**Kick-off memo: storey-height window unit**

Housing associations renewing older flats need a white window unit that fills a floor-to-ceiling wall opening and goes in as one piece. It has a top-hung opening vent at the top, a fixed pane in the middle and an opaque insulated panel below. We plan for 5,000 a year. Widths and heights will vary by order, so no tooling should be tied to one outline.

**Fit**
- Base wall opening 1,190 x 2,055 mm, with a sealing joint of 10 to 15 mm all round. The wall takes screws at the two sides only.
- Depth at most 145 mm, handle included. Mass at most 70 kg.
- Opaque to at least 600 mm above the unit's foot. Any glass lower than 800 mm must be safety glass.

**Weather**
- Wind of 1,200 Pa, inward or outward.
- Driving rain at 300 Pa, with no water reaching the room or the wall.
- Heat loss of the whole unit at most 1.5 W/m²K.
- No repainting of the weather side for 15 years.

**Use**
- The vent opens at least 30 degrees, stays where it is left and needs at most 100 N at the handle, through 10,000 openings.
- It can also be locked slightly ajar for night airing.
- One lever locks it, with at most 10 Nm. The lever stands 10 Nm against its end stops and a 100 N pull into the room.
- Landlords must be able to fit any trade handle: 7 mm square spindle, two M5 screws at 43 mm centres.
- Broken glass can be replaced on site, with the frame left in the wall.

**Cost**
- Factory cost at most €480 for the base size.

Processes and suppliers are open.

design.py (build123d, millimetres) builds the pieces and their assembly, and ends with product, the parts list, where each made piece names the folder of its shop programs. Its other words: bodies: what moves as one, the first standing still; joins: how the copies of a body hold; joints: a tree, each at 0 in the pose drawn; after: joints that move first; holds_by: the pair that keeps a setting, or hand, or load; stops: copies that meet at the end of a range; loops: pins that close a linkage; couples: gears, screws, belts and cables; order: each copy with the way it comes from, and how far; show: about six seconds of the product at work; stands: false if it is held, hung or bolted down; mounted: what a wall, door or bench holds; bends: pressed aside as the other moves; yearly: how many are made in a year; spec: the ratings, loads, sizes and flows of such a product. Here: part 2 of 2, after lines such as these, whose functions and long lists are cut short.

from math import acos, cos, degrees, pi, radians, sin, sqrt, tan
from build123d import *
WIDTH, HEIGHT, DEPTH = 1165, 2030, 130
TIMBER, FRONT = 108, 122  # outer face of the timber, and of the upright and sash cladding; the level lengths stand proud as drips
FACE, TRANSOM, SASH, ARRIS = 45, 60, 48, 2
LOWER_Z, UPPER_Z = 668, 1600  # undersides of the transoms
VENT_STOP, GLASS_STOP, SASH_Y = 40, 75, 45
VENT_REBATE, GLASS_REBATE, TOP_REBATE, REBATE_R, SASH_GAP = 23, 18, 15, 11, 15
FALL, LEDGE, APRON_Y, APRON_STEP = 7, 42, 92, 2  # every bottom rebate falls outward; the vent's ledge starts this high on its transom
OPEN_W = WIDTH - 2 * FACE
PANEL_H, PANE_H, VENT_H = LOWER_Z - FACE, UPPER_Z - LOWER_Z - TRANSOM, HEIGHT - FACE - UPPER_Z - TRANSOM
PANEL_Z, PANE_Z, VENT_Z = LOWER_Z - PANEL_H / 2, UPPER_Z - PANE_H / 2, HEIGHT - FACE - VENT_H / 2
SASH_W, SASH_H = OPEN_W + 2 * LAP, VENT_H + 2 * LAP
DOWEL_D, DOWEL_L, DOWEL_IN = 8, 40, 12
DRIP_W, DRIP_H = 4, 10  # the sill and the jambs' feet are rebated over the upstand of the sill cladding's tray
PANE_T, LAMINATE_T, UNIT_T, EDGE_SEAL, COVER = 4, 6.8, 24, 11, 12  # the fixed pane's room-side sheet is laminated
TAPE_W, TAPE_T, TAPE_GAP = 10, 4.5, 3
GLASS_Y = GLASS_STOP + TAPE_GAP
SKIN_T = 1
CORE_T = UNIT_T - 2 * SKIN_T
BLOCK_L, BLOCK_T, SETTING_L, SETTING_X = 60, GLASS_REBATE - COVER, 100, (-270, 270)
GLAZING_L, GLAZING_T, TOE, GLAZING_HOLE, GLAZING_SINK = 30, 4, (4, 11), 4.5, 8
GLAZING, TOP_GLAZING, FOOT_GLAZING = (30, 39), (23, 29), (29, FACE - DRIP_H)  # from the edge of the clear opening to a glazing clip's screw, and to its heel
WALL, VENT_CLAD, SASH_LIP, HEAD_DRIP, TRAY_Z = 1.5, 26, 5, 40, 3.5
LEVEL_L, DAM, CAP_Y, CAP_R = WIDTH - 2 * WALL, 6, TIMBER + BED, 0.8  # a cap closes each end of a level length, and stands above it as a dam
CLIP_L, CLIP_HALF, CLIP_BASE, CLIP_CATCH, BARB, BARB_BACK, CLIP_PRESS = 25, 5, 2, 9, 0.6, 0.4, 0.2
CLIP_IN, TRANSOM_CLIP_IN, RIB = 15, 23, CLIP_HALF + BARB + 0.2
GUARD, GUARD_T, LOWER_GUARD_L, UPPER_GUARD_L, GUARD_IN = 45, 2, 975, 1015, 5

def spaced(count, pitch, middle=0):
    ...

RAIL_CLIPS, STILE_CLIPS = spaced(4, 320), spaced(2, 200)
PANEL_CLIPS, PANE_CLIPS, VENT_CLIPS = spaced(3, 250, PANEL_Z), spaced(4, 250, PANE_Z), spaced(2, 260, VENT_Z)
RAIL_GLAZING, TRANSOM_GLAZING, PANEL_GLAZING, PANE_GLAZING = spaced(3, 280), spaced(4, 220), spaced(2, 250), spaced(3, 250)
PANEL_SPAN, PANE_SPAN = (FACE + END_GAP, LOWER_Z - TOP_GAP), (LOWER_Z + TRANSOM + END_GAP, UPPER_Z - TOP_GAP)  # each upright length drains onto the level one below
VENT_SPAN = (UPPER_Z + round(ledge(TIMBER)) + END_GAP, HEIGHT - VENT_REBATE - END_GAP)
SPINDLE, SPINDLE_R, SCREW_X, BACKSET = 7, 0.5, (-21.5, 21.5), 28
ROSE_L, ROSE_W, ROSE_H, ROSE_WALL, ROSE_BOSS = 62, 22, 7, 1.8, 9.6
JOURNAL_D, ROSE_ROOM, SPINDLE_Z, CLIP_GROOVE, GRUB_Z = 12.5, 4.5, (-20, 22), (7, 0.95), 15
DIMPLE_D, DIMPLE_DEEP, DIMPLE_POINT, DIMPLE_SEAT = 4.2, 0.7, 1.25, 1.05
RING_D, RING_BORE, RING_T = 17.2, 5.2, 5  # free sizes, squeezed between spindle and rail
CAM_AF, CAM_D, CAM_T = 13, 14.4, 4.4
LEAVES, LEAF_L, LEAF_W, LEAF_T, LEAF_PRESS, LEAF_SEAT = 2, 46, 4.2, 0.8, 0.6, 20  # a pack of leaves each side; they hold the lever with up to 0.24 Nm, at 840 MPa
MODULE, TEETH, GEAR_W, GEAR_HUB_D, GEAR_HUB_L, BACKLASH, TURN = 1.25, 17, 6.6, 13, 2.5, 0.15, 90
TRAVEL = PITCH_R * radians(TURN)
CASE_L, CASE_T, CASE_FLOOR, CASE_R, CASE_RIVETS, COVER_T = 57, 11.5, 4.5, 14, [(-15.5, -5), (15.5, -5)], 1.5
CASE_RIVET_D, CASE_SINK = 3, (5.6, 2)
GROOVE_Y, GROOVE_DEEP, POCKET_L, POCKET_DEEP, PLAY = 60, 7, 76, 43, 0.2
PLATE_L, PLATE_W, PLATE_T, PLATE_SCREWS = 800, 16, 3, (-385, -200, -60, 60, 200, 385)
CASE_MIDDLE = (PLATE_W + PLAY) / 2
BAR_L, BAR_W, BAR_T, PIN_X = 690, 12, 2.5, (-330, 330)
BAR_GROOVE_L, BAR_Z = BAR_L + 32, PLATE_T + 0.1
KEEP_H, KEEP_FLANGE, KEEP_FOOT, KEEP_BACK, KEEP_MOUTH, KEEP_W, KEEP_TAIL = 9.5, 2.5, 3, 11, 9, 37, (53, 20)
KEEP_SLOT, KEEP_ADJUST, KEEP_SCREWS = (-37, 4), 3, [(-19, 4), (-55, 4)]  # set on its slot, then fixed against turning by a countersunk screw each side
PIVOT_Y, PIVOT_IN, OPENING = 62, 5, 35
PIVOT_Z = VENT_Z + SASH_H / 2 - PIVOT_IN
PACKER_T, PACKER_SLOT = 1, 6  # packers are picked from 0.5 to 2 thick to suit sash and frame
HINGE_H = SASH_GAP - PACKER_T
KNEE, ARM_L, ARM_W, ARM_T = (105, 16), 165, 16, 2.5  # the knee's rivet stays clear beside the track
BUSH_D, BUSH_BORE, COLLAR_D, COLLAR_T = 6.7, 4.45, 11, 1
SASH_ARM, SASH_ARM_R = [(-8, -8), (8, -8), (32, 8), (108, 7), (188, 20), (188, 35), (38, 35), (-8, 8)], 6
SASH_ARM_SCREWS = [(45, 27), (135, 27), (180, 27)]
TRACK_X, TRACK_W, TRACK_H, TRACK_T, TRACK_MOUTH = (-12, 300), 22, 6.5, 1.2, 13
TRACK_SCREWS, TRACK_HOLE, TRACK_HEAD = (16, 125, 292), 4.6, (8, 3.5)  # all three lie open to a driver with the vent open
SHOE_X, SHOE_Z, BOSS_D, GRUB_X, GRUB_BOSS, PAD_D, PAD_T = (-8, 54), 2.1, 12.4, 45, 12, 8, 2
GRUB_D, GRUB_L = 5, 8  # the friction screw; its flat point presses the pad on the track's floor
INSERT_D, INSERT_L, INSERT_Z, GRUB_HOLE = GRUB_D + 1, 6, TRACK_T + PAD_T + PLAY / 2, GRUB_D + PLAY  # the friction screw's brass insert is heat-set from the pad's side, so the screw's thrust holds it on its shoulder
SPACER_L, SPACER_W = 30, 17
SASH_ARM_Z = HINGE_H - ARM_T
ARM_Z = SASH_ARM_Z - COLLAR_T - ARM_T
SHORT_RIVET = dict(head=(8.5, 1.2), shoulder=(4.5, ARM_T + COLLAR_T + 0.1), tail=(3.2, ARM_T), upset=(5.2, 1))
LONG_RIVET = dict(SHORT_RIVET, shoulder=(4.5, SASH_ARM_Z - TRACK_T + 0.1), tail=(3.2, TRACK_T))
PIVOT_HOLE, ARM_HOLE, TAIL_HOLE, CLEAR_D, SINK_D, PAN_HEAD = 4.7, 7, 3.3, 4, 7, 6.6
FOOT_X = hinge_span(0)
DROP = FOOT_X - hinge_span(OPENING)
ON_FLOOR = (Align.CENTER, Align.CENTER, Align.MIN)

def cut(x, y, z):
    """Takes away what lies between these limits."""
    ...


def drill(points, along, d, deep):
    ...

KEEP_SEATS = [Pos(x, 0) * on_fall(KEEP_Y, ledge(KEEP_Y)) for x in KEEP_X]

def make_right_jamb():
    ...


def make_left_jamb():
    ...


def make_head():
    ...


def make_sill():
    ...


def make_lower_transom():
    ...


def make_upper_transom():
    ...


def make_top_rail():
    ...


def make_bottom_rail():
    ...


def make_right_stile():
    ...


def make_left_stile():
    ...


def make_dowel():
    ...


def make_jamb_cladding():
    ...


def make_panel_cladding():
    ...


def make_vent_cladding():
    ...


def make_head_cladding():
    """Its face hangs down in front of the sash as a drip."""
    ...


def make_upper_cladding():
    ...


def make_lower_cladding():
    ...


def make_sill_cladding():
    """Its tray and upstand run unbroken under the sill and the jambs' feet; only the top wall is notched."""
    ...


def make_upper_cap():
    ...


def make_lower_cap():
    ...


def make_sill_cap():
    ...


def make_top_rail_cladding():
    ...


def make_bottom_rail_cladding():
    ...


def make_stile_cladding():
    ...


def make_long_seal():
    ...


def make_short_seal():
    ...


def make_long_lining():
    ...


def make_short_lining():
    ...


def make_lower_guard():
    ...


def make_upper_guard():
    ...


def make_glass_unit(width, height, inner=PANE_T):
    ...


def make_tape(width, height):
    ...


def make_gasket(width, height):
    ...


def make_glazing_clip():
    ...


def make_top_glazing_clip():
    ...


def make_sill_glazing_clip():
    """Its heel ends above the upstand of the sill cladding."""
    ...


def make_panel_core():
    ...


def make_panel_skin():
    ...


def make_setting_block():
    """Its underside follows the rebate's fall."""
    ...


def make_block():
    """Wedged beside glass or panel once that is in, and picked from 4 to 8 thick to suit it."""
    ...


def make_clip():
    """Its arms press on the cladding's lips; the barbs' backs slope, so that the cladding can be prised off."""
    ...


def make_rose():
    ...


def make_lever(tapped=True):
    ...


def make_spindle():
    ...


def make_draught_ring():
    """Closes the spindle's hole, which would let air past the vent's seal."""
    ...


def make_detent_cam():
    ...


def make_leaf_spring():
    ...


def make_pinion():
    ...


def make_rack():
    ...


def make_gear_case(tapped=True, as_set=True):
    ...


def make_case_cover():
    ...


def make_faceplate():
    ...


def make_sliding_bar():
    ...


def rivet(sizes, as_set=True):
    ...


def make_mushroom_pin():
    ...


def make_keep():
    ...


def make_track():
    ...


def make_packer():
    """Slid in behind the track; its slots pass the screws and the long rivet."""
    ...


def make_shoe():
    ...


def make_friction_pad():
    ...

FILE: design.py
def make_bush():
    """Tight on its rivet; the support arm turns on its spigot."""
    with BuildPart() as bush:
        with BuildSketch():
            Circle(COLLAR_D / 2)
        extrude(amount=COLLAR_T, taper=1)
        Cylinder(BUSH_D / 2, COLLAR_T + ARM_T, align=ON_FLOOR)
        Hole(BUSH_BORE / 2)
    return bush.part

def make_spacer():
    """Its block lies under the track's lips, and keeps the long rivet upright."""
    block, top = TRACK_H - 2 * TRACK_T - PLAY / 2, ARM_Z - TRACK_T
    with BuildPart() as spacer:
        with BuildSketch():
            RectangleRounded(SPACER_L, SPACER_W, 2)
        extrude(amount=block, taper=1)
        with BuildSketch(Plane.XY.offset(block)):
            Circle(COLLAR_D / 2)
        extrude(amount=top - block, taper=1)
        with BuildSketch(Plane.XY.offset(top)):
            Circle(LONG_RIVET["shoulder"][0] / 2 + 0.03)
        extrude(amount=-top, taper=-0.7, mode=Mode.SUBTRACT)
    return spacer.part


def make_support_arm():
    with BuildPart() as arm:
        with BuildSketch():
            SlotCenterToCenter(ARM_L, ARM_W)
            with GridLocations(ARM_L, 0, 2, 1):
                Circle(ARM_HOLE / 2, mode=Mode.SUBTRACT)
        extrude(amount=ARM_T)
    return arm.part


def make_sash_arm():
    with BuildPart() as arm:
        with BuildSketch() as outline:
            Polygon(*SASH_ARM, align=None)
            fillet(outline.vertices(), SASH_ARM_R)
        extrude(amount=ARM_T)
        drill([(0, 0), KNEE], (0, 0, 1), TAIL_HOLE, ARM_T)
        drill(SASH_ARM_SCREWS, (0, 0, 1), CLEAR_D, ARM_T)
    return arm.part


def make_short_rivet():
    return rivet(SHORT_RIVET)


def make_long_rivet():
    return rivet(LONG_RIVET)


# Standard parts


def make_screw(d, length, head, pointed=True, pan=0):
    """Countersunk, or with a pan head of that height."""
    top = [(0, pan), (head / 3, pan), (head / 2, pan / 2), (head / 2, 0), (d / 2, 0)] if pan else [(0, 0), (head / 2, 0), (d / 2, (d - head) / 2)]
    with BuildPart() as screw:
        with BuildSketch(Plane.XZ):
            Polygon(*top, (d / 2, (1.2 * d if pointed else 0.5) - length), (0.15 if pointed else d / 2 - 0.5, -length), (0, -length), align=None)
        revolve(axis=Axis.Z)
        with BuildSketch(Plane.XY.offset(pan)):
            if pointed:
                Rectangle(d, d / 4)
                Rectangle(d / 4, d)
            else:
                RegularPolygon(0.3 * d, 6, major_radius=False)
        extrude(amount=-0.4 * d, mode=Mode.SUBTRACT)
    return screw.part


def make_set_screw(d, length):
    with BuildPart() as screw:
        Cylinder(d / 2, length, align=(Align.CENTER, Align.CENTER, Align.MAX))
        chamfer(screw.edges().sort_by(Axis.Z)[0], 0.12 * d)
        with BuildSketch():
            RegularPolygon(d / 4, 6, major_radius=False)
        extrude(amount=-0.4 * length, mode=Mode.SUBTRACT)
    return screw.part


def make_insert(d=GRUB_D):
    with BuildPart() as insert:
        Cylinder(INSERT_D / 2, INSERT_L, align=(Align.CENTER, Align.CENTER, Align.MAX))
        Hole(d / 2)
    return insert.part


def make_case_rivet(d=CASE_RIVET_D, grip=CASE_T + COVER_T - CASE_SINK[1]):
    with BuildPart() as solid:
        Cylinder(d / 2, grip, align=(Align.CENTER, Align.CENTER, Align.MAX))
        with Locations(Plane.XY, Plane((0, 0, -grip), z_dir=(0, 0, -1))):
            Cone(0.875 * d, 0.35 * d, 0.6 * d, align=ON_FLOOR)
    return solid.part


def make_e_clip(outside=14, thickness=0.9, mouth=5.8):
    with BuildPart() as ring:
        Cylinder(outside / 2, thickness, align=ON_FLOOR)
        Hole(CLIP_GROOVE[0] / 2)
        cut((0, outside), spaced(2, mouth), (0, thickness))
    return ring.part


def make_staple(crown=10.6, leg=10, wire=0.5):
    with BuildPart() as staple:
        with Locations((0, 0, wire)):
            Box(crown, 1.25, leg + wire, align=(Align.CENTER, Align.CENTER, Align.MAX))
        cut(spaced(2, crown - 2 * wire), (-1, 1), (-leg, 0))
    return staple.part


# Places


def around(width, height, z):
    """The bottom, top, left and right member of a rectangle about this height."""
    return [Pos(0, 0, z) * Rot(0, turn, 0) * Pos(0, 0, -across / 2) for turn, across in ((0, height), (180, height), (90, width), (-90, width))]


def upright(side, z=0):
    return Pos(side * WIDTH / 2, 0, z) * Rot(0, -90 * side, 0)


def hinge(side, x=0, y=0, z=0):
    return Pos(side * (WIDTH / 2 - FACE + VENT_REBATE - PACKER_T - z), PIVOT_Y + y, PIVOT_Z - x) * Plane((0, 0, 0), (0, 0, -1), (-side, 0, 0)).location


SIDES, OUTWARD, INWARD, OVER = (-1, 1), Rot(-90, 0, 0), Rot(90, 0, 0), Rot(180, 0, 0)
SILL, HEAD = around(WIDTH, HEIGHT, HEIGHT / 2)[:2]
LOWER, UPPER = Pos(0, 0, LOWER_Z), Pos(0, 0, UPPER_Z)
BOTTOM, TOP, LEFT, RIGHT = around(SASH_W, SASH_H, VENT_Z)
HANDLE = BOTTOM * Pos(0, SASH_Y, BACKSET) * INWARD
GEARS = BOTTOM * Pos(0, GROOVE_Y, BACKSET) * INWARD
CASE = GEARS * Pos(0, 0, CASE_MIDDLE) * Rot(0, 180, 0)
BAR = BOTTOM * Pos(-TRAVEL / 2, GROOVE_Y, BAR_Z)
KEEPS = [UPPER * seat for seat in KEEP_SEATS]
VENT_GLASS = (SASH_W - 2 * SASH, SASH_H - 2 * SASH)

CLIPS = [(name, place * Pos(x, TIMBER, clip_in) * OUTWARD) for name, place, row, clip_in in [
    *[(f"{field} cladding-{k}", upright(side), [side * z for z in row], CLIP_IN) for field, row in (("Panel", PANEL_CLIPS), ("Jamb", PANE_CLIPS), ("Vent", VENT_CLIPS)) for k, side in enumerate(SIDES, 1)],
    ("Sill cladding-1", SILL, RAIL_CLIPS, CLIP_IN), ("Head cladding-1", HEAD, RAIL_CLIPS, CLIP_IN),
    ("Lower cladding-1", LOWER, RAIL_CLIPS, TRANSOM_CLIP_IN), ("Upper cladding-1", UPPER, RAIL_CLIPS, TRANSOM_CLIP_IN),
    ("Bottom rail cladding-1", BOTTOM, RAIL_CLIPS, CLIP_IN), ("Top rail cladding-1", TOP, RAIL_CLIPS, CLIP_IN),
    ("Stile cladding-1", LEFT, STILE_CLIPS, CLIP_IN), ("Stile cladding-2", RIGHT, STILE_CLIPS, CLIP_IN)] for x in row]
PANEL, PANE, VENT_PANE = around(OPEN_W, PANEL_H, PANEL_Z), around(OPEN_W, PANE_H, PANE_Z), around(*VENT_GLASS, VENT_Z)
FRAME_GLAZING = [edge * Pos(x, 0) for field, bottom, sides in ((PANEL, [], PANEL_GLAZING), (PANE, RAIL_GLAZING, PANE_GLAZING)) for edge, row in zip(field, (bottom, [], sides, sides)) for x in row]
VENT_GLAZING = [edge * Pos(x, 0) for edge, row in zip(VENT_PANE, (RAIL_GLAZING, RAIL_GLAZING, [0], [0])) for x in row]
TOP_CLIPS = [field[1] * Pos(x, 0) for field in (PANEL, PANE) for x in TRANSOM_GLAZING]
SILL_CLIPS = [PANEL[0] * Pos(x, 0) for x in RAIL_GLAZING]
GLAZING_SCREWS = [place * Pos(0, TIMBER + GLAZING_T, -screw) * OUTWARD for places, (screw, _) in ((TOP_CLIPS, TOP_GLAZING), (SILL_CLIPS, FOOT_GLAZING), (FRAME_GLAZING + VENT_GLAZING, GLAZING)) for place in places]
SETTING_BLOCKS = [(name, field[0] * Pos(x, 0, -GLASS_REBATE)) for name, field in (("Sill-1", PANEL), ("Lower transom-1", PANE), ("Bottom rail-1", VENT_PANE)) for x in SETTING_X]
BLOCKS = [(name, place * Pos(x, GLASS_Y + UNIT_T / 2, SASH - GLASS_REBATE)) for name, place, row in [("Top rail-1", TOP, SETTING_X), ("Left stile-1", LEFT, [0]), ("Right stile-1", RIGHT, [0])] for x in row]
BLOCKS += [(name, edge * Pos(0, GLASS_Y + UNIT_T / 2, -GLASS_REBATE)) for field in (PANEL, PANE) for name, edge in zip(("Left jamb-1", "Right jamb-1"), field[2:])]
DOWELS = [place * Pos(x, TIMBER, DOWEL_IN) * INWARD for place, length in ((SILL * Pos(0, -DRIP_W), WIDTH), (HEAD, WIDTH), (BOTTOM, SASH_W), (TOP, SASH_W)) for x in spaced(2, length - 2 * DOWEL_IN)]
CAPS = [Pos(side * (LEVEL_L + WALL) / 2 + WALL / 2, 0) * Rot(0, -90, 0) for side in SIDES]
GUARDS = [(GUARD_IN + LOWER_GUARD_L / 2, LOWER_GUARD_L), (HEIGHT - GUARD_IN - UPPER_GUARD_L / 2, UPPER_GUARD_L)]
ARM_LEAN = degrees(acos((FOOT_X - KNEE[0]) / ARM_L))

if __name__ == "__main__":
    clip, block, dowel, staple = make_clip(), make_block(), make_dowel(), make_staple()
    clip_screw, wood_screw, glazing_screw = make_screw(3, 25, 6), make_screw(3.5, 25, SINK_D), make_screw(4, 35, GLAZING_SINK)
    track_screw, pan_screw = make_screw(4.2, 19, TRACK_HEAD[0], pan=TRACK_HEAD[1]), make_screw(3.5, 25, PAN_HEAD, pan=2.9)
    assembly = Compound(children=[
        upright(-1) * make_left_jamb(),  # Left jamb-1
        upright(1) * make_right_jamb(),  # Right jamb-1
        HEAD * make_head(),  # Head-1
        SILL * make_sill(),  # Sill-1
        LOWER * make_lower_transom(),  # Lower transom-1
        UPPER * make_upper_transom(),  # Upper transom-1
        BOTTOM * make_bottom_rail(),  # Bottom rail-1
        TOP * make_top_rail(),  # Top rail-1
        LEFT * make_left_stile(),  # Left stile-1
        RIGHT * make_right_stile(),  # Right stile-1
        *[place * dowel for place in DOWELS],  # Dowel
        *[place * make_long_lining() for place in PANEL[:2]],  # Long lining
        *[place * make_short_lining() for place in PANEL[2:]],  # Short lining
        *[place * Pos(0, VENT_STOP) * make_long_seal() for place in around(OPEN_W, VENT_H, VENT_Z)[:2]],  # Long seal
        *[place * Pos(0, VENT_STOP) * make_short_seal() for place in around(OPEN_W, VENT_H, VENT_Z)[2:]],  # Short seal
        *[place * block for _, place in BLOCKS],  # Block
        *[place * make_setting_block() for _, place in SETTING_BLOCKS],  # Setting block
        Pos(0, GLASS_STOP, PANEL_Z) * OUTWARD * make_tape(OPEN_W, PANEL_H),  # Panel tape-1
        Pos(0, GLASS_STOP, PANE_Z) * OUTWARD * make_tape(OPEN_W, PANE_H),  # Pane tape-1
        Pos(0, GLASS_STOP, VENT_Z) * OUTWARD * make_tape(*VENT_GLASS),  # Vent tape-1
        *[Pos(0, y, PANEL_Z) * OUTWARD * make_panel_skin() for y in (GLASS_Y, GLASS_Y + SKIN_T + CORE_T)],  # Panel skin
        Pos(0, GLASS_Y + SKIN_T, PANEL_Z) * OUTWARD * make_panel_core(),  # Panel core-1
        Pos(0, GLASS_Y, PANE_Z) * OUTWARD * make_glass_unit(OPEN_W, PANE_H, LAMINATE_T),  # Fixed glass-1
        Pos(0, GLASS_Y, VENT_Z) * OUTWARD * make_glass_unit(*VENT_GLASS),  # Vent glass-1
        Pos(0, GLASS_Y + UNIT_T, PANEL_Z) * make_gasket(OPEN_W, PANEL_H),  # Panel gasket-1
        Pos(0, GLASS_Y + UNIT_T, PANE_Z) * make_gasket(OPEN_W, PANE_H),  # Pane gasket-1
        Pos(0, GLASS_Y + UNIT_T, VENT_Z) * make_gasket(*VENT_GLASS),  # Vent gasket-1
        *[place * make_top_glazing_clip() for place in TOP_CLIPS],  # Top glazing clip
        *[place * make_sill_glazing_clip() for place in SILL_CLIPS],  # Sill glazing clip
        *[place * make_glazing_clip() for place in FRAME_GLAZING + VENT_GLAZING],  # Glazing clip
        *[place * glazing_screw for place in GLAZING_SCREWS],  # Glazing screw
        *[place * clip for _, place in CLIPS],  # Clip
        *[place * Pos(0, 0, CLIP_BASE) * clip_screw for _, place in CLIPS],  # Clip screw
        *[upright(side, sum(PANEL_SPAN) / 2) * make_panel_cladding() for side in SIDES],  # Panel cladding
        *[upright(side, sum(PANE_SPAN) / 2) * make_jamb_cladding() for side in SIDES],  # Jamb cladding
        *[upright(side, sum(VENT_SPAN) / 2) * make_vent_cladding() for side in SIDES],  # Vent cladding
        HEAD * make_head_cladding(),  # Head cladding-1
        UPPER * make_upper_cladding(),  # Upper cladding-1
        LOWER * make_lower_cladding(),  # Lower cladding-1
        SILL * make_sill_cladding(),  # Sill cladding-1
        *[UPPER * place * make_upper_cap() for place in CAPS],  # Upper cap
        *[LOWER * place * make_lower_cap() for place in CAPS],  # Lower cap
        *[SILL * place * make_sill_cap() for place in CAPS],  # Sill cap
        TOP * make_top_rail_cladding(),  # Top rail cladding-1
        BOTTOM * make_bottom_rail_cladding(),  # Bottom rail cladding-1
        *[place * make_stile_cladding() for place in (LEFT, RIGHT)],  # Stile cladding
        HANDLE * make_rose(),  # Rose-1
        HANDLE * make_lever(),  # Lever-1
        HANDLE * make_spindle(),  # Spindle-1
        HANDLE * make_detent_cam(),  # Detent cam-1
        *[HANDLE * Rot(0, 0, turn) * Pos(0, CAM_AF / 2 - LEAF_PRESS + k * LEAF_T, ROSE_ROOM / 2) * OUTWARD * make_leaf_spring() for k in range(LEAVES) for turn in (0, 180)],  # Leaf spring
        HANDLE * Pos(0, 0, -CLIP_GROOVE[1]) * make_e_clip(),  # E-clip-1
        HANDLE * Pos(0, 0, -CLIP_GROOVE[1] - RING_T) * make_draught_ring(),  # Draught ring-1
        HANDLE * Pos(0, DIMPLE_SEAT - SPINDLE / 2 - 6, GRUB_Z) * INWARD * make_set_screw(4, 6),  # Lever screw-1
        *[HANDLE * Pos(x, 0, ROSE_H) * make_screw(5, 25, 11.2, pointed=False) for x in SCREW_X],  # Handle screw
        CASE * make_gear_case(),  # Gear case-1
        CASE * Pos(0, 0, CASE_T) * make_case_cover(),  # Case cover-1
        *[CASE * Pos(x, y, CASE_T + COVER_T) * make_case_rivet() for x, y in CASE_RIVETS],  # Case rivet
        GEARS * make_pinion(),  # Pinion-1
        GEARS * Pos(-TRAVEL / 2, 0) * make_rack(),  # Rack-1
        BAR * make_sliding_bar(),  # Sliding bar-1
        *[BAR * Pos(x, 0) * make_mushroom_pin() for x in PIN_X],  # Mushroom pin
        BOTTOM * Pos(0, GROOVE_Y, PLATE_T) * OVER * make_faceplate(),  # Faceplate-1
        *[BOTTOM * Pos(x, GROOVE_Y) * OVER * wood_screw for x in PLATE_SCREWS],  # Plate screw
        *[place * make_keep() for place in KEEPS],  # Keep
        *[place * Pos(*KEEP_SLOT, KEEP_FOOT) * pan_screw for place in KEEPS],  # Slot screw
        *[place * Pos(x, y, KEEP_FOOT) * wood_screw for place in KEEPS for x, y in KEEP_SCREWS],  # Keep screw
        *[place * make_packer() for place in (hinge(-1, z=-PACKER_T), hinge(1) * OVER)],  # Packer
        *[hinge(side) * make_track() for side in SIDES],  # Track
        *[hinge(side, x, 0, TRACK_T) * track_screw for side in SIDES for x in TRACK_SCREWS],  # Track screw
        *[hinge(side) * make_shoe() for side in SIDES],  # Shoe
        *[hinge(side, GRUB_X, 0, INSERT_Z) * OVER * make_insert() for side in SIDES],  # Shoe insert
        *[hinge(side, GRUB_X, 0, TRACK_T) * make_friction_pad() for side in SIDES],  # Friction pad
        *[hinge(side, GRUB_X, 0, TRACK_T + PAD_T + GRUB_L) * make_set_screw(GRUB_D, GRUB_L) for side in SIDES],  # Friction screw
        *[hinge(side, FOOT_X, 0, TRACK_T) * make_spacer() for side in SIDES],  # Spacer
        *[hinge(side, FOOT_X, 0, TRACK_T) * OVER * make_long_rivet() for side in SIDES],  # Long rivet
        *[hinge(side, (KNEE[0] + FOOT_X) / 2, KNEE[1] / 2, ARM_Z) * Rot(0, 0, side * ARM_LEAN) * make_support_arm() for side in SIDES],  # Support arm
        *[hinge(side, x, y, SASH_ARM_Z) * OVER * make_bush() for x, y in (KNEE, (FOOT_X, 0)) for side in SIDES],  # Bush
        *[hinge(side, x, y, SASH_ARM_Z) * make_short_rivet() for side in SIDES for x, y in ((0, 0), KNEE)],  # Short rivet
        *[place * make_sash_arm() for place in (hinge(-1, z=SASH_ARM_Z), hinge(1, z=HINGE_H) * OVER)],  # Sash arm
        *[hinge(side, x, y, SASH_ARM_Z) * OVER * pan_screw for side in SIDES for x, y in SASH_ARM_SCREWS],  # Arm screw
        *[upright(side, GUARDS[0][0]) * Pos(0, -GUARD_T, -GUARD_T) * make_lower_guard() for side in SIDES],  # Lower guard
        *[upright(side, GUARDS[1][0]) * Pos(0, -GUARD_T, -GUARD_T) * make_upper_guard() for side in SIDES],  # Upper guard
        *[upright(side, z) * Pos(x, GUARD / 2, -GUARD_T) * OVER * staple for z, length in GUARDS for side in SIDES for x in spaced(2, length - 200)],  # Staple
    ])


def made(material, finish, *names, **more):
    return {name: dict(folder=name.lower().replace(" ", "_"), material=material, finish=finish, **more) for name in names}


def copies(name, first, last):
    return [f"{name}-{k}" for k in range(first, last + 1)]


def put(way, travel, *names, **more):
    return {"put": list(names), "from": way, "travel": travel, **more}


def point(place):
    return tuple(place.position)


X, Y, Z, BACK_X, BACK_Y, BACK_Z = (1, 0, 0), (0, 1, 0), (0, 0, 1), (-1, 0, 0), (0, -1, 0), (0, 0, -1)
OFF_LEDGE = (0, sin(radians(FALL)), cos(radians(FALL)))
WIND = 0.0012  # N/mm2
WHITE, STAINLESS = "#f3f3ee paint", "stainless steel 304"
FRAME_CLIPS = len(CLIPS) - 2 * len(RAIL_CLIPS + STILE_CLIPS)
FRAME_SCREWS = len(TOP_CLIPS + SILL_CLIPS + FRAME_GLAZING)
LEVELS = ("Upper", "Lower", "Sill")
SASH_CLIPS, SASH_CLIP_SCREWS = (copies(name, FRAME_CLIPS + 1, len(CLIPS)) for name in ("Clip", "Clip screw"))
VENT_HOLDERS, VENT_SCREWS = copies("Glazing clip", len(FRAME_GLAZING) + 1, len(FRAME_GLAZING + VENT_GLAZING)), copies("Glazing screw", FRAME_SCREWS + 1, len(GLAZING_SCREWS))
SASH_CLADDING = ["Bottom rail cladding-1", "Top rail cladding-1", "Stile cladding-1", "Stile cladding-2"]
SPRINGS = copies("Leaf spring", 1, 2 * LEAVES)
VENT = ["Bottom rail-1", "Top rail-1", "Left stile-1", "Right stile-1", *copies("Dowel", 5, 8), *copies("Setting block", 5, 6), *copies("Block", 1, 4),
        "Vent tape-1", "Vent glass-1", "Vent gasket-1", *VENT_HOLDERS, *VENT_SCREWS, *SASH_CLIPS, *SASH_CLIP_SCREWS, *SASH_CLADDING,
        "Rose-1", *SPRINGS, *copies("Handle screw", 1, 2), "Gear case-1", "Case cover-1", *copies("Case rivet", 1, 2), "Faceplate-1", *copies("Plate screw", 1, 6),
        *copies("Sash arm", 1, 2), *copies("Arm screw", 1, 6), *copies("Short rivet", 1, 4), *copies("Bush", 1, 2)]
TURNING = ["Lever-1", "Spindle-1", "Detent cam-1", "E-clip-1", "Draught ring-1", "Lever screw-1", "Pinion-1"]
SLIDING = ["Sliding bar-1", "Rack-1", *copies("Mushroom pin", 1, 2)]
HINGES = [(1, "left", -1), (2, "right", 1)]

product = {
    "name": "Window unit with top-hung vent and panel",
    "yearly": 5000,
    "pieces": {
        **made("pine", WHITE, "Left jamb", "Right jamb", "Head", "Sill", "Lower transom", "Upper transom", "Bottom rail", "Top rail", "Left stile", "Right stile", "Long lining", "Short lining"),
        **made("aluminium 6063-T6", WHITE, "Panel cladding", "Jamb cladding", "Vent cladding", "Head cladding", "Upper cladding", "Lower cladding", "Sill cladding", "Top rail cladding", "Bottom rail cladding", "Stile cladding"),
        **made("aluminium 6063-T6", "aluminium", "Glazing clip", "Top glazing clip", "Sill glazing clip"),
        **made("foam", "light blue foam", "Panel core"), **made("aluminium 5052-H32", WHITE, "Panel skin", "Upper cap", "Lower cap", "Sill cap"),
        **made("foam", "black foam", "Draught ring"), **made("rubber EPDM", "black rubber", "Setting block", "Block"),
        **made("acetal (POM)", "black plastic", "Clip", flexible=True), **made("acetal (POM)", "black plastic", "Shoe", "Friction pad", "Spacer", "Bush"),
        **made("PVC", "white plastic", "Packer"),
        **made("zinc", "chrome", "Rose", "Lever"), **made("zinc", "nickel", "Keep"), **made("zinc", "zinc", "Gear case", set=True),
        **made("sintered steel", "steel", "Pinion", "Rack", "Detent cam"),  # they run in grease
        **made("steel DC01", "zinc steel", "Case cover"), **made("structural steel S355", "zinc steel", "Faceplate", "Sliding bar"), **made("steel C45", "zinc steel", "Spindle"),
        **made("stainless spring steel 301", "stainless steel", "Leaf spring", flexible=True),
        **made(STAINLESS, "stainless steel", "Track", "Support arm", "Sash arm"), **made(STAINLESS, "stainless steel", "Short rivet", "Long rivet", set=True),
        **made("cold-heading steel C10C", "zinc steel", "Mushroom pin", set=True),
        **{name: {"bought": f"insulating glass unit {build}, low-e, argon, {w + 2 * COVER} x {h + 2 * COVER}", "material": "glass", "finish": "#9db8a6 glass", "grams": grams}
           for name, build, (w, h), grams in (("Fixed glass", "4-13-6.8, outer sheet toughened, room-side sheet laminated 3 + 0.76 + 3", (OPEN_W, PANE_H), 25900), ("Vent glass", "4-16-4, toughened", VENT_GLASS, 5800))},
        **{f"{field} tape": {"bought": f"self-adhesive closed-cell glazing tape {TAPE_W} x {TAPE_T}, 20 kPa at 30%, {field.lower()} loop", "material": "foam", "finish": "dark grey foam"} for field in ("Panel", "Pane", "Vent")},
        **{f"{field} gasket": {"bought": f"self-adhesive EPDM glazing gasket, soft sponge bulb on a solid foot, 50 N/m at 30%, {field.lower()} loop", "material": "rubber EPDM", "finish": "black rubber"} for field in ("Panel", "Pane", "Vent")},
        **{name: {"bought": f"kerf weatherseal for a 4 to 6 gap, skinned PU foam on a rigid barbed PP foot, 50 N/m, {length} long", "material": "foam", "finish": "black rubber"}
           for name, length in (("Long seal", OPEN_W), ("Short seal", VENT_H))},

        **{name: {"bought": f"card edge protector {GUARD} x {GUARD} x {GUARD_T}, {length} long", "material": "card", "finish": "#b08d68 paint"} for name, length in (("Lower guard", LOWER_GUARD_L), ("Upper guard", UPPER_GUARD_L))},
        "Dowel": {"bought": "beech dowel 8 x 40", "material": "beech", "finish": "beech"},
        "Staple": {"bought": "staple type 140, 10.6 x 10", "material": "mild steel S235", "finish": "zinc steel"},
        **{name: {"bought": standard, "material": STAINLESS, "finish": "stainless steel"} for name, standard in {
            "Clip screw": "WOOD 3x25", "Glazing screw": "WOOD 4x35", "Plate screw": "WOOD 3.5x25", "Keep screw": "WOOD 3.5x25",
            "Slot screw": "TAPPING 3.5x25", "Track screw": "TAPPING 4.2x19", "Arm screw": "TAPPING 3.5x25",
            "Handle screw": "ISO10642 M5x25", "Lever screw": "ISO4026 M4x6", "Friction screw": f"ISO4026 M{GRUB_D}x{GRUB_L}"}.items()},  # handle, lever and friction screws have a locking patch
        "Case rivet": {"bought": "RIVET 3x11"}, "E-clip": {"bought": "DIN6799 7"}, "Shoe insert": {"bought": f"INSERT M{GRUB_D}x{INSERT_L}"},
    },
    "bodies": {
        "frame": ["Left jamb-1"], "vent": VENT, "handle": TURNING, "bar": SLIDING,
        **{f"{hand} shoe": [f"Shoe-{k}", f"Shoe insert-{k}", f"Friction pad-{k}", f"Friction screw-{k}"] for k, hand, _ in HINGES},
        **{f"{hand} arm": [f"Support arm-{k}"] for k, hand, _ in HINGES},
    },

    "joins": [
        *[[f"{a}-1", f"{b} jamb-1", "glue"] for a in ("Head", "Sill", "Lower transom", "Upper transom") for b in ("Left", "Right")],
        *[[f"{a} rail-1", f"{b} stile-1", "glue"] for a in ("Bottom", "Top") for b in ("Left", "Right")],
        *[[f"Dowel-{2 * k + n}", f"{name}-1", "glue"] for k, name in enumerate(("Sill", "Head", "Bottom rail", "Top rail")) for n in (1, 2)],
        *[[a, b, "glue"] for a, b in [
            ("Long lining-1", "Sill-1"), ("Long lining-2", "Lower transom-1"), ("Short lining-1", "Left jamb-1"), ("Short lining-2", "Right jamb-1"),
            ("Panel skin-1", "Panel core-1"), ("Panel core-1", "Panel skin-2"), ("Panel tape-1", "Sill-1"), ("Panel tape-1", "Panel skin-1"), ("Panel gasket-1", "Panel skin-2"),
            ("Pane tape-1", "Lower transom-1"), ("Pane tape-1", "Fixed glass-1"), ("Pane gasket-1", "Fixed glass-1"),
            ("Vent tape-1", "Bottom rail-1"), ("Vent tape-1", "Vent glass-1"), ("Vent gasket-1", "Vent glass-1")]],
        *[[f"Long seal-{a}", f"Short seal-{b}", "glue"] for a in (1, 2) for b in (1, 2)],
        # The blocks and the mitres of the sash cladding are bedded in silicone
        *[[f"{kind}-{k}", name, "glue"] for kind, blocks in (("Setting block", SETTING_BLOCKS), ("Block", BLOCKS)) for k, (name, _) in enumerate(blocks, 1)],
        *[[rail, stile, "glue"] for rail in SASH_CLADDING[:2] for stile in SASH_CLADDING[2:]],
        # The caps are TIG welded watertight. The apron, the sill's upstand from cap to cap, and all notched ends with their caps, are bedded on the timber in 2 mm of silicone.
        # That only seals, and isn't drawn; the clips hold the lengths
        *[[f"{level} cap-{k}", f"{level} cladding-1", "weld"] for level in LEVELS for k in (1, 2)],
        *[[name, f"Clip-{k}", "snap"] for k, (name, _) in enumerate(CLIPS, 1)],
        *[[f"Mushroom pin-{k}", "Sliding bar-1", "stake"] for k in (1, 2)], ["Gear case-1", "Faceplate-1", "stake"],
        *[[f"Long rivet-{k}", f"Track-{k}", "stake"] for k in (1, 2)],
        *[[f"Shoe insert-{k}", f"Shoe-{k}", "press"] for k in (1, 2)],
        *[[f"Bush-{k}", pin, "press"] for k, pin in enumerate(("Short rivet-2", "Short rivet-4", "Long rivet-1", "Long rivet-2"), 1)],
        *[[f"Short rivet-{2 * k - n}", f"Sash arm-{k}", "stake"] for k in (1, 2) for n in (0, 1)],
    ],
    "joints": [
        *[{"name": f"{hand} shoe", "type": "slide", "on": "frame", "moves": f"{hand} shoe", "at": point(hinge(side, z=TRACK_H / 2)), "axis": BACK_Z,
           "range": [0, DROP], "after": {"handle": TURN}, "holds_by": [f"Friction pad-{k}", f"Track-{k}"]} for k, hand, side in HINGES],  # each is set to drag with 60 N
        *[{"name": f"{hand} arm", "type": "hinge", "on": "frame", "moves": f"{hand} arm", "at": point(hinge(side, FOOT_X, 0, ARM_Z + ARM_T / 2)), "axis": X} for _, hand, side in HINGES],
        {"name": "vent", "type": "hinge", "on": "left shoe", "moves": "vent", "at": point(hinge(-1, z=SASH_ARM_Z - 2)), "axis": X},
        {"name": "handle", "type": "hinge", "on": "vent", "moves": "handle", "at": point(HANDLE), "axis": BACK_Y, "range": [0, TURN], "holds_by": ["Leaf spring-1", "Detent cam-1"]},  # all four leaves press on the cam
        {"name": "bar", "type": "slide", "on": "vent", "moves": "bar", "at": point(BAR), "axis": X},
    ],
    "loops": [{"between": ["right shoe", "vent"], "at": point(hinge(1, z=SASH_ARM_Z - 2)), "axis": X},
              *[{"between": [f"{hand} arm", "vent"], "at": point(hinge(side, *KNEE, ARM_Z + ARM_T / 2)), "axis": X} for _, hand, side in HINGES]],
    "couples": [{"follows": "bar", "drive": "handle", "ratio": TRAVEL / TURN, "between": ["Rack-1", "Pinion-1"]}],
    "stops": [*[{"joint": "handle", "at": angle, "between": ["Rack-1", "Gear case-1"]} for angle in (0, TURN)],
              *[{"joint": f"{hand} shoe", "at": at, "between": pair} for k, hand, _ in HINGES for at, pair in ((0, ["Bottom rail-1", "Long seal-1"]), (DROP, [f"Shoe-{k}", f"Track-{k}"]))]],
    "bends": [[leaf, "Detent cam-1"] for leaf in SPRINGS],
    "order": [
        {"put": ["Left jamb-1"]}, put(X, 60, "Head-1", "Sill-1", "Lower transom-1", "Upper transom-1"), put(X, 60, "Right jamb-1"), put(Y, 50, *copies("Dowel", 1, 4)),
        put(BACK_Y, 90, *copies("Long lining", 1, 2)), put(BACK_Y, 90, *copies("Short lining", 1, 2)),
        put(Y, 90, *copies("Long seal", 1, 2)), put(Y, 90, *copies("Short seal", 1, 2)),
        put(OFF_LEDGE, 30, *copies("Keep", 1, 2)), put(OFF_LEDGE, 40, *copies("Slot screw", 1, 2), *copies("Keep screw", 1, 4)),
        put(Y, 20, *copies("Clip", 1, FRAME_CLIPS)), put(Y, 40, *copies("Clip screw", 1, FRAME_CLIPS)),
        put(Y, 60, "Panel tape-1", "Pane tape-1"), put(Y, 40, *copies("Setting block", 1, 4)),
        {"group": "panel", "steps": [{"put": ["Panel skin-1"]}, put(Y, 20, "Panel core-1"), put(Y, 20, "Panel skin-2")]},
        put(Y, 60, "@panel"), put(Y, 60, "Fixed glass-1"), put(Y, 40, *copies("Block", 5, 8)), put(Y, 40, "Panel gasket-1", "Pane gasket-1"),
        put(Y, 20, *copies("Top glazing clip", 1, len(TOP_CLIPS)), *copies("Sill glazing clip", 1, len(SILL_CLIPS)), *copies("Glazing clip", 1, len(FRAME_GLAZING))), put(Y, 45, *copies("Glazing screw", 1, FRAME_SCREWS)),
        *[{"group": f"{level} gutter", "steps": [{"put": [f"{level} cladding-1"]}, put(BACK_X, 10, f"{level} cap-1"), put(X, 10, f"{level} cap-2")]} for level in LEVELS],
        *[put(Y, 45, f"@{level} gutter") for level in LEVELS], put(Y, 30, *copies("Panel cladding", 1, 2), *copies("Jamb cladding", 1, 2)),
        {"group": "gearbox", "steps": [{"put": ["Gear case-1"]}, put(Y, 15, "Rack-1"), put(Y, 15, "Pinion-1"), put(Y, 10, "Case cover-1"), put(Y, 20, *copies("Case rivet", 1, 2))]},
        {"group": "espagnolette", "steps": [{"put": ["Faceplate-1"]}, put(Z, 10, "Sliding bar-1"), put(BACK_Z, 20, *copies("Mushroom pin", 1, 2)), put(Z, 15, "@gearbox")]},
        {"group": "sash cladding", "steps": [{"put": SASH_CLADDING[:1]}, put(Z, 60, *SASH_CLADDING[2:]), put(Z, 60, SASH_CLADDING[1])]},
        {"group": "rose", "steps": [{"put": ["Rose-1"]}, put(Y, 10, *SPRINGS[2:]), put(Y, 10, *SPRINGS[:2]), put(Y, 10, "Detent cam-1"), put(BACK_Y, 30, "Spindle-1"), put(BACK_X, 15, "E-clip-1"), put(Y, 25, "Draught ring-1")]},
        *[step for k, hand, side in HINGES for inner, outer in [((-side, 0, 0), (side, 0, 0))] for step in [
            {"group": f"{hand} slider", "steps": [{"put": [f"Shoe-{k}"]}, put(outer, 10, f"Shoe insert-{k}")]},
            {"group": f"{hand} links", "steps": [
                {"put": [f"Sash arm-{k}"]}, put(outer, 15, f"@{hand} slider"), put(outer, 15, f"Bush-{k}"), put(outer, 15, f"Support arm-{k}"), put(outer, 20, *copies("Short rivet", 2 * k - 1, 2 * k)),
                put(outer, 15, f"Friction screw-{k}"), put(outer, 10, f"Friction pad-{k}"), {"put": [f"Track-{k}"], "path": [(0, 0, -80), (20 * side, 0, 0)]},
                put(BACK_Z, 100, f"Spacer-{k}"), put(inner, 15, f"Bush-{k + 2}"), put(inner, 20, f"Long rivet-{k}")]}]],
        {"group": "sash", "steps": [
            {"put": ["Bottom rail-1"]}, put(Z, 60, "Left stile-1", "Right stile-1"), put(Z, 60, "Top rail-1"), put(Y, 50, *copies("Dowel", 5, 8)),
            put(BACK_Z, 50, "@espagnolette"), put(BACK_Z, 30, *copies("Plate screw", 1, 6)),
            put(BACK_Y, 30, "@rose"), put(BACK_Y, 35, *copies("Handle screw", 1, 2)), put(BACK_Y, 25, "Lever-1"), put(BACK_Z, 10, "Lever screw-1"),
            put(BACK_X, 20, "@left links"), put(X, 20, "@right links"), put(BACK_X, 40, *copies("Arm screw", 1, 3)), put(X, 40, *copies("Arm screw", 4, 6)),
            put(Y, 60, "Vent tape-1"), put(Y, 40, *copies("Setting block", 5, 6)), put(Y, 60, "Vent glass-1"), put(Y, 40, *copies("Block", 1, 4)),
            put(Y, 40, "Vent gasket-1"), put(Y, 20, *VENT_HOLDERS, *SASH_CLIPS), put(Y, 45, *VENT_SCREWS, *SASH_CLIP_SCREWS), put(Y, 30, "@sash cladding")]},
        put(Y, 140, "@sash"), put(Y, 70, *copies("Packer", 1, 2)),
        put(X, 30, *copies("Track screw", 1, 3)), put(BACK_X, 30, *copies("Track screw", 4, 6)),
        put(Y, 30, *copies("Vent cladding", 1, 2)), put(Y, 30, "Head cladding-1"),
        put(BACK_Y, 50, *copies("Lower guard", 1, 2), *copies("Upper guard", 1, 2)),
        put(BACK_X, 15, "Staple-1", "Staple-2", "Staple-5", "Staple-6"), put(X, 15, "Staple-3", "Staple-4", "Staple-7", "Staple-8"),
    ],
    "show": [{"move": {"handle": TURN}, "seconds": 1}, {"move": {"left shoe": DROP, "right shoe": DROP}, "seconds": 2}, {"move": {"left shoe": 0, "right shoe": 0}, "seconds": 2}, {"move": {"handle": 0}, "seconds": 1}],
    "stands": False, "mounted": ["Left jamb-1", "Right jamb-1"],  # the fitter takes off the guards and drills the jambs for the wall screws
    "spec": {"size": [WIDTH, DEPTH, HEIGHT], "grams": 68000, "mates": [["Gear case-1", "M5"]],
             "work": [{"drive": "handle", "by": "hand", "out": "bar", "travel": TRAVEL, "newtons": 300}],
             "loads": [{"joint": "handle", "newton_metres": 10}, {"on": "Lever-1", "newtons": 100, "way": BACK_Y},
                       *[{"on": name, "newtons": round(WIND * OPEN_W * high), "way": Y} for name, high in (("Vent glass-1", VENT_H), ("Fixed glass-1", PANE_H), ("Panel skin-1", PANEL_H))]]},
}
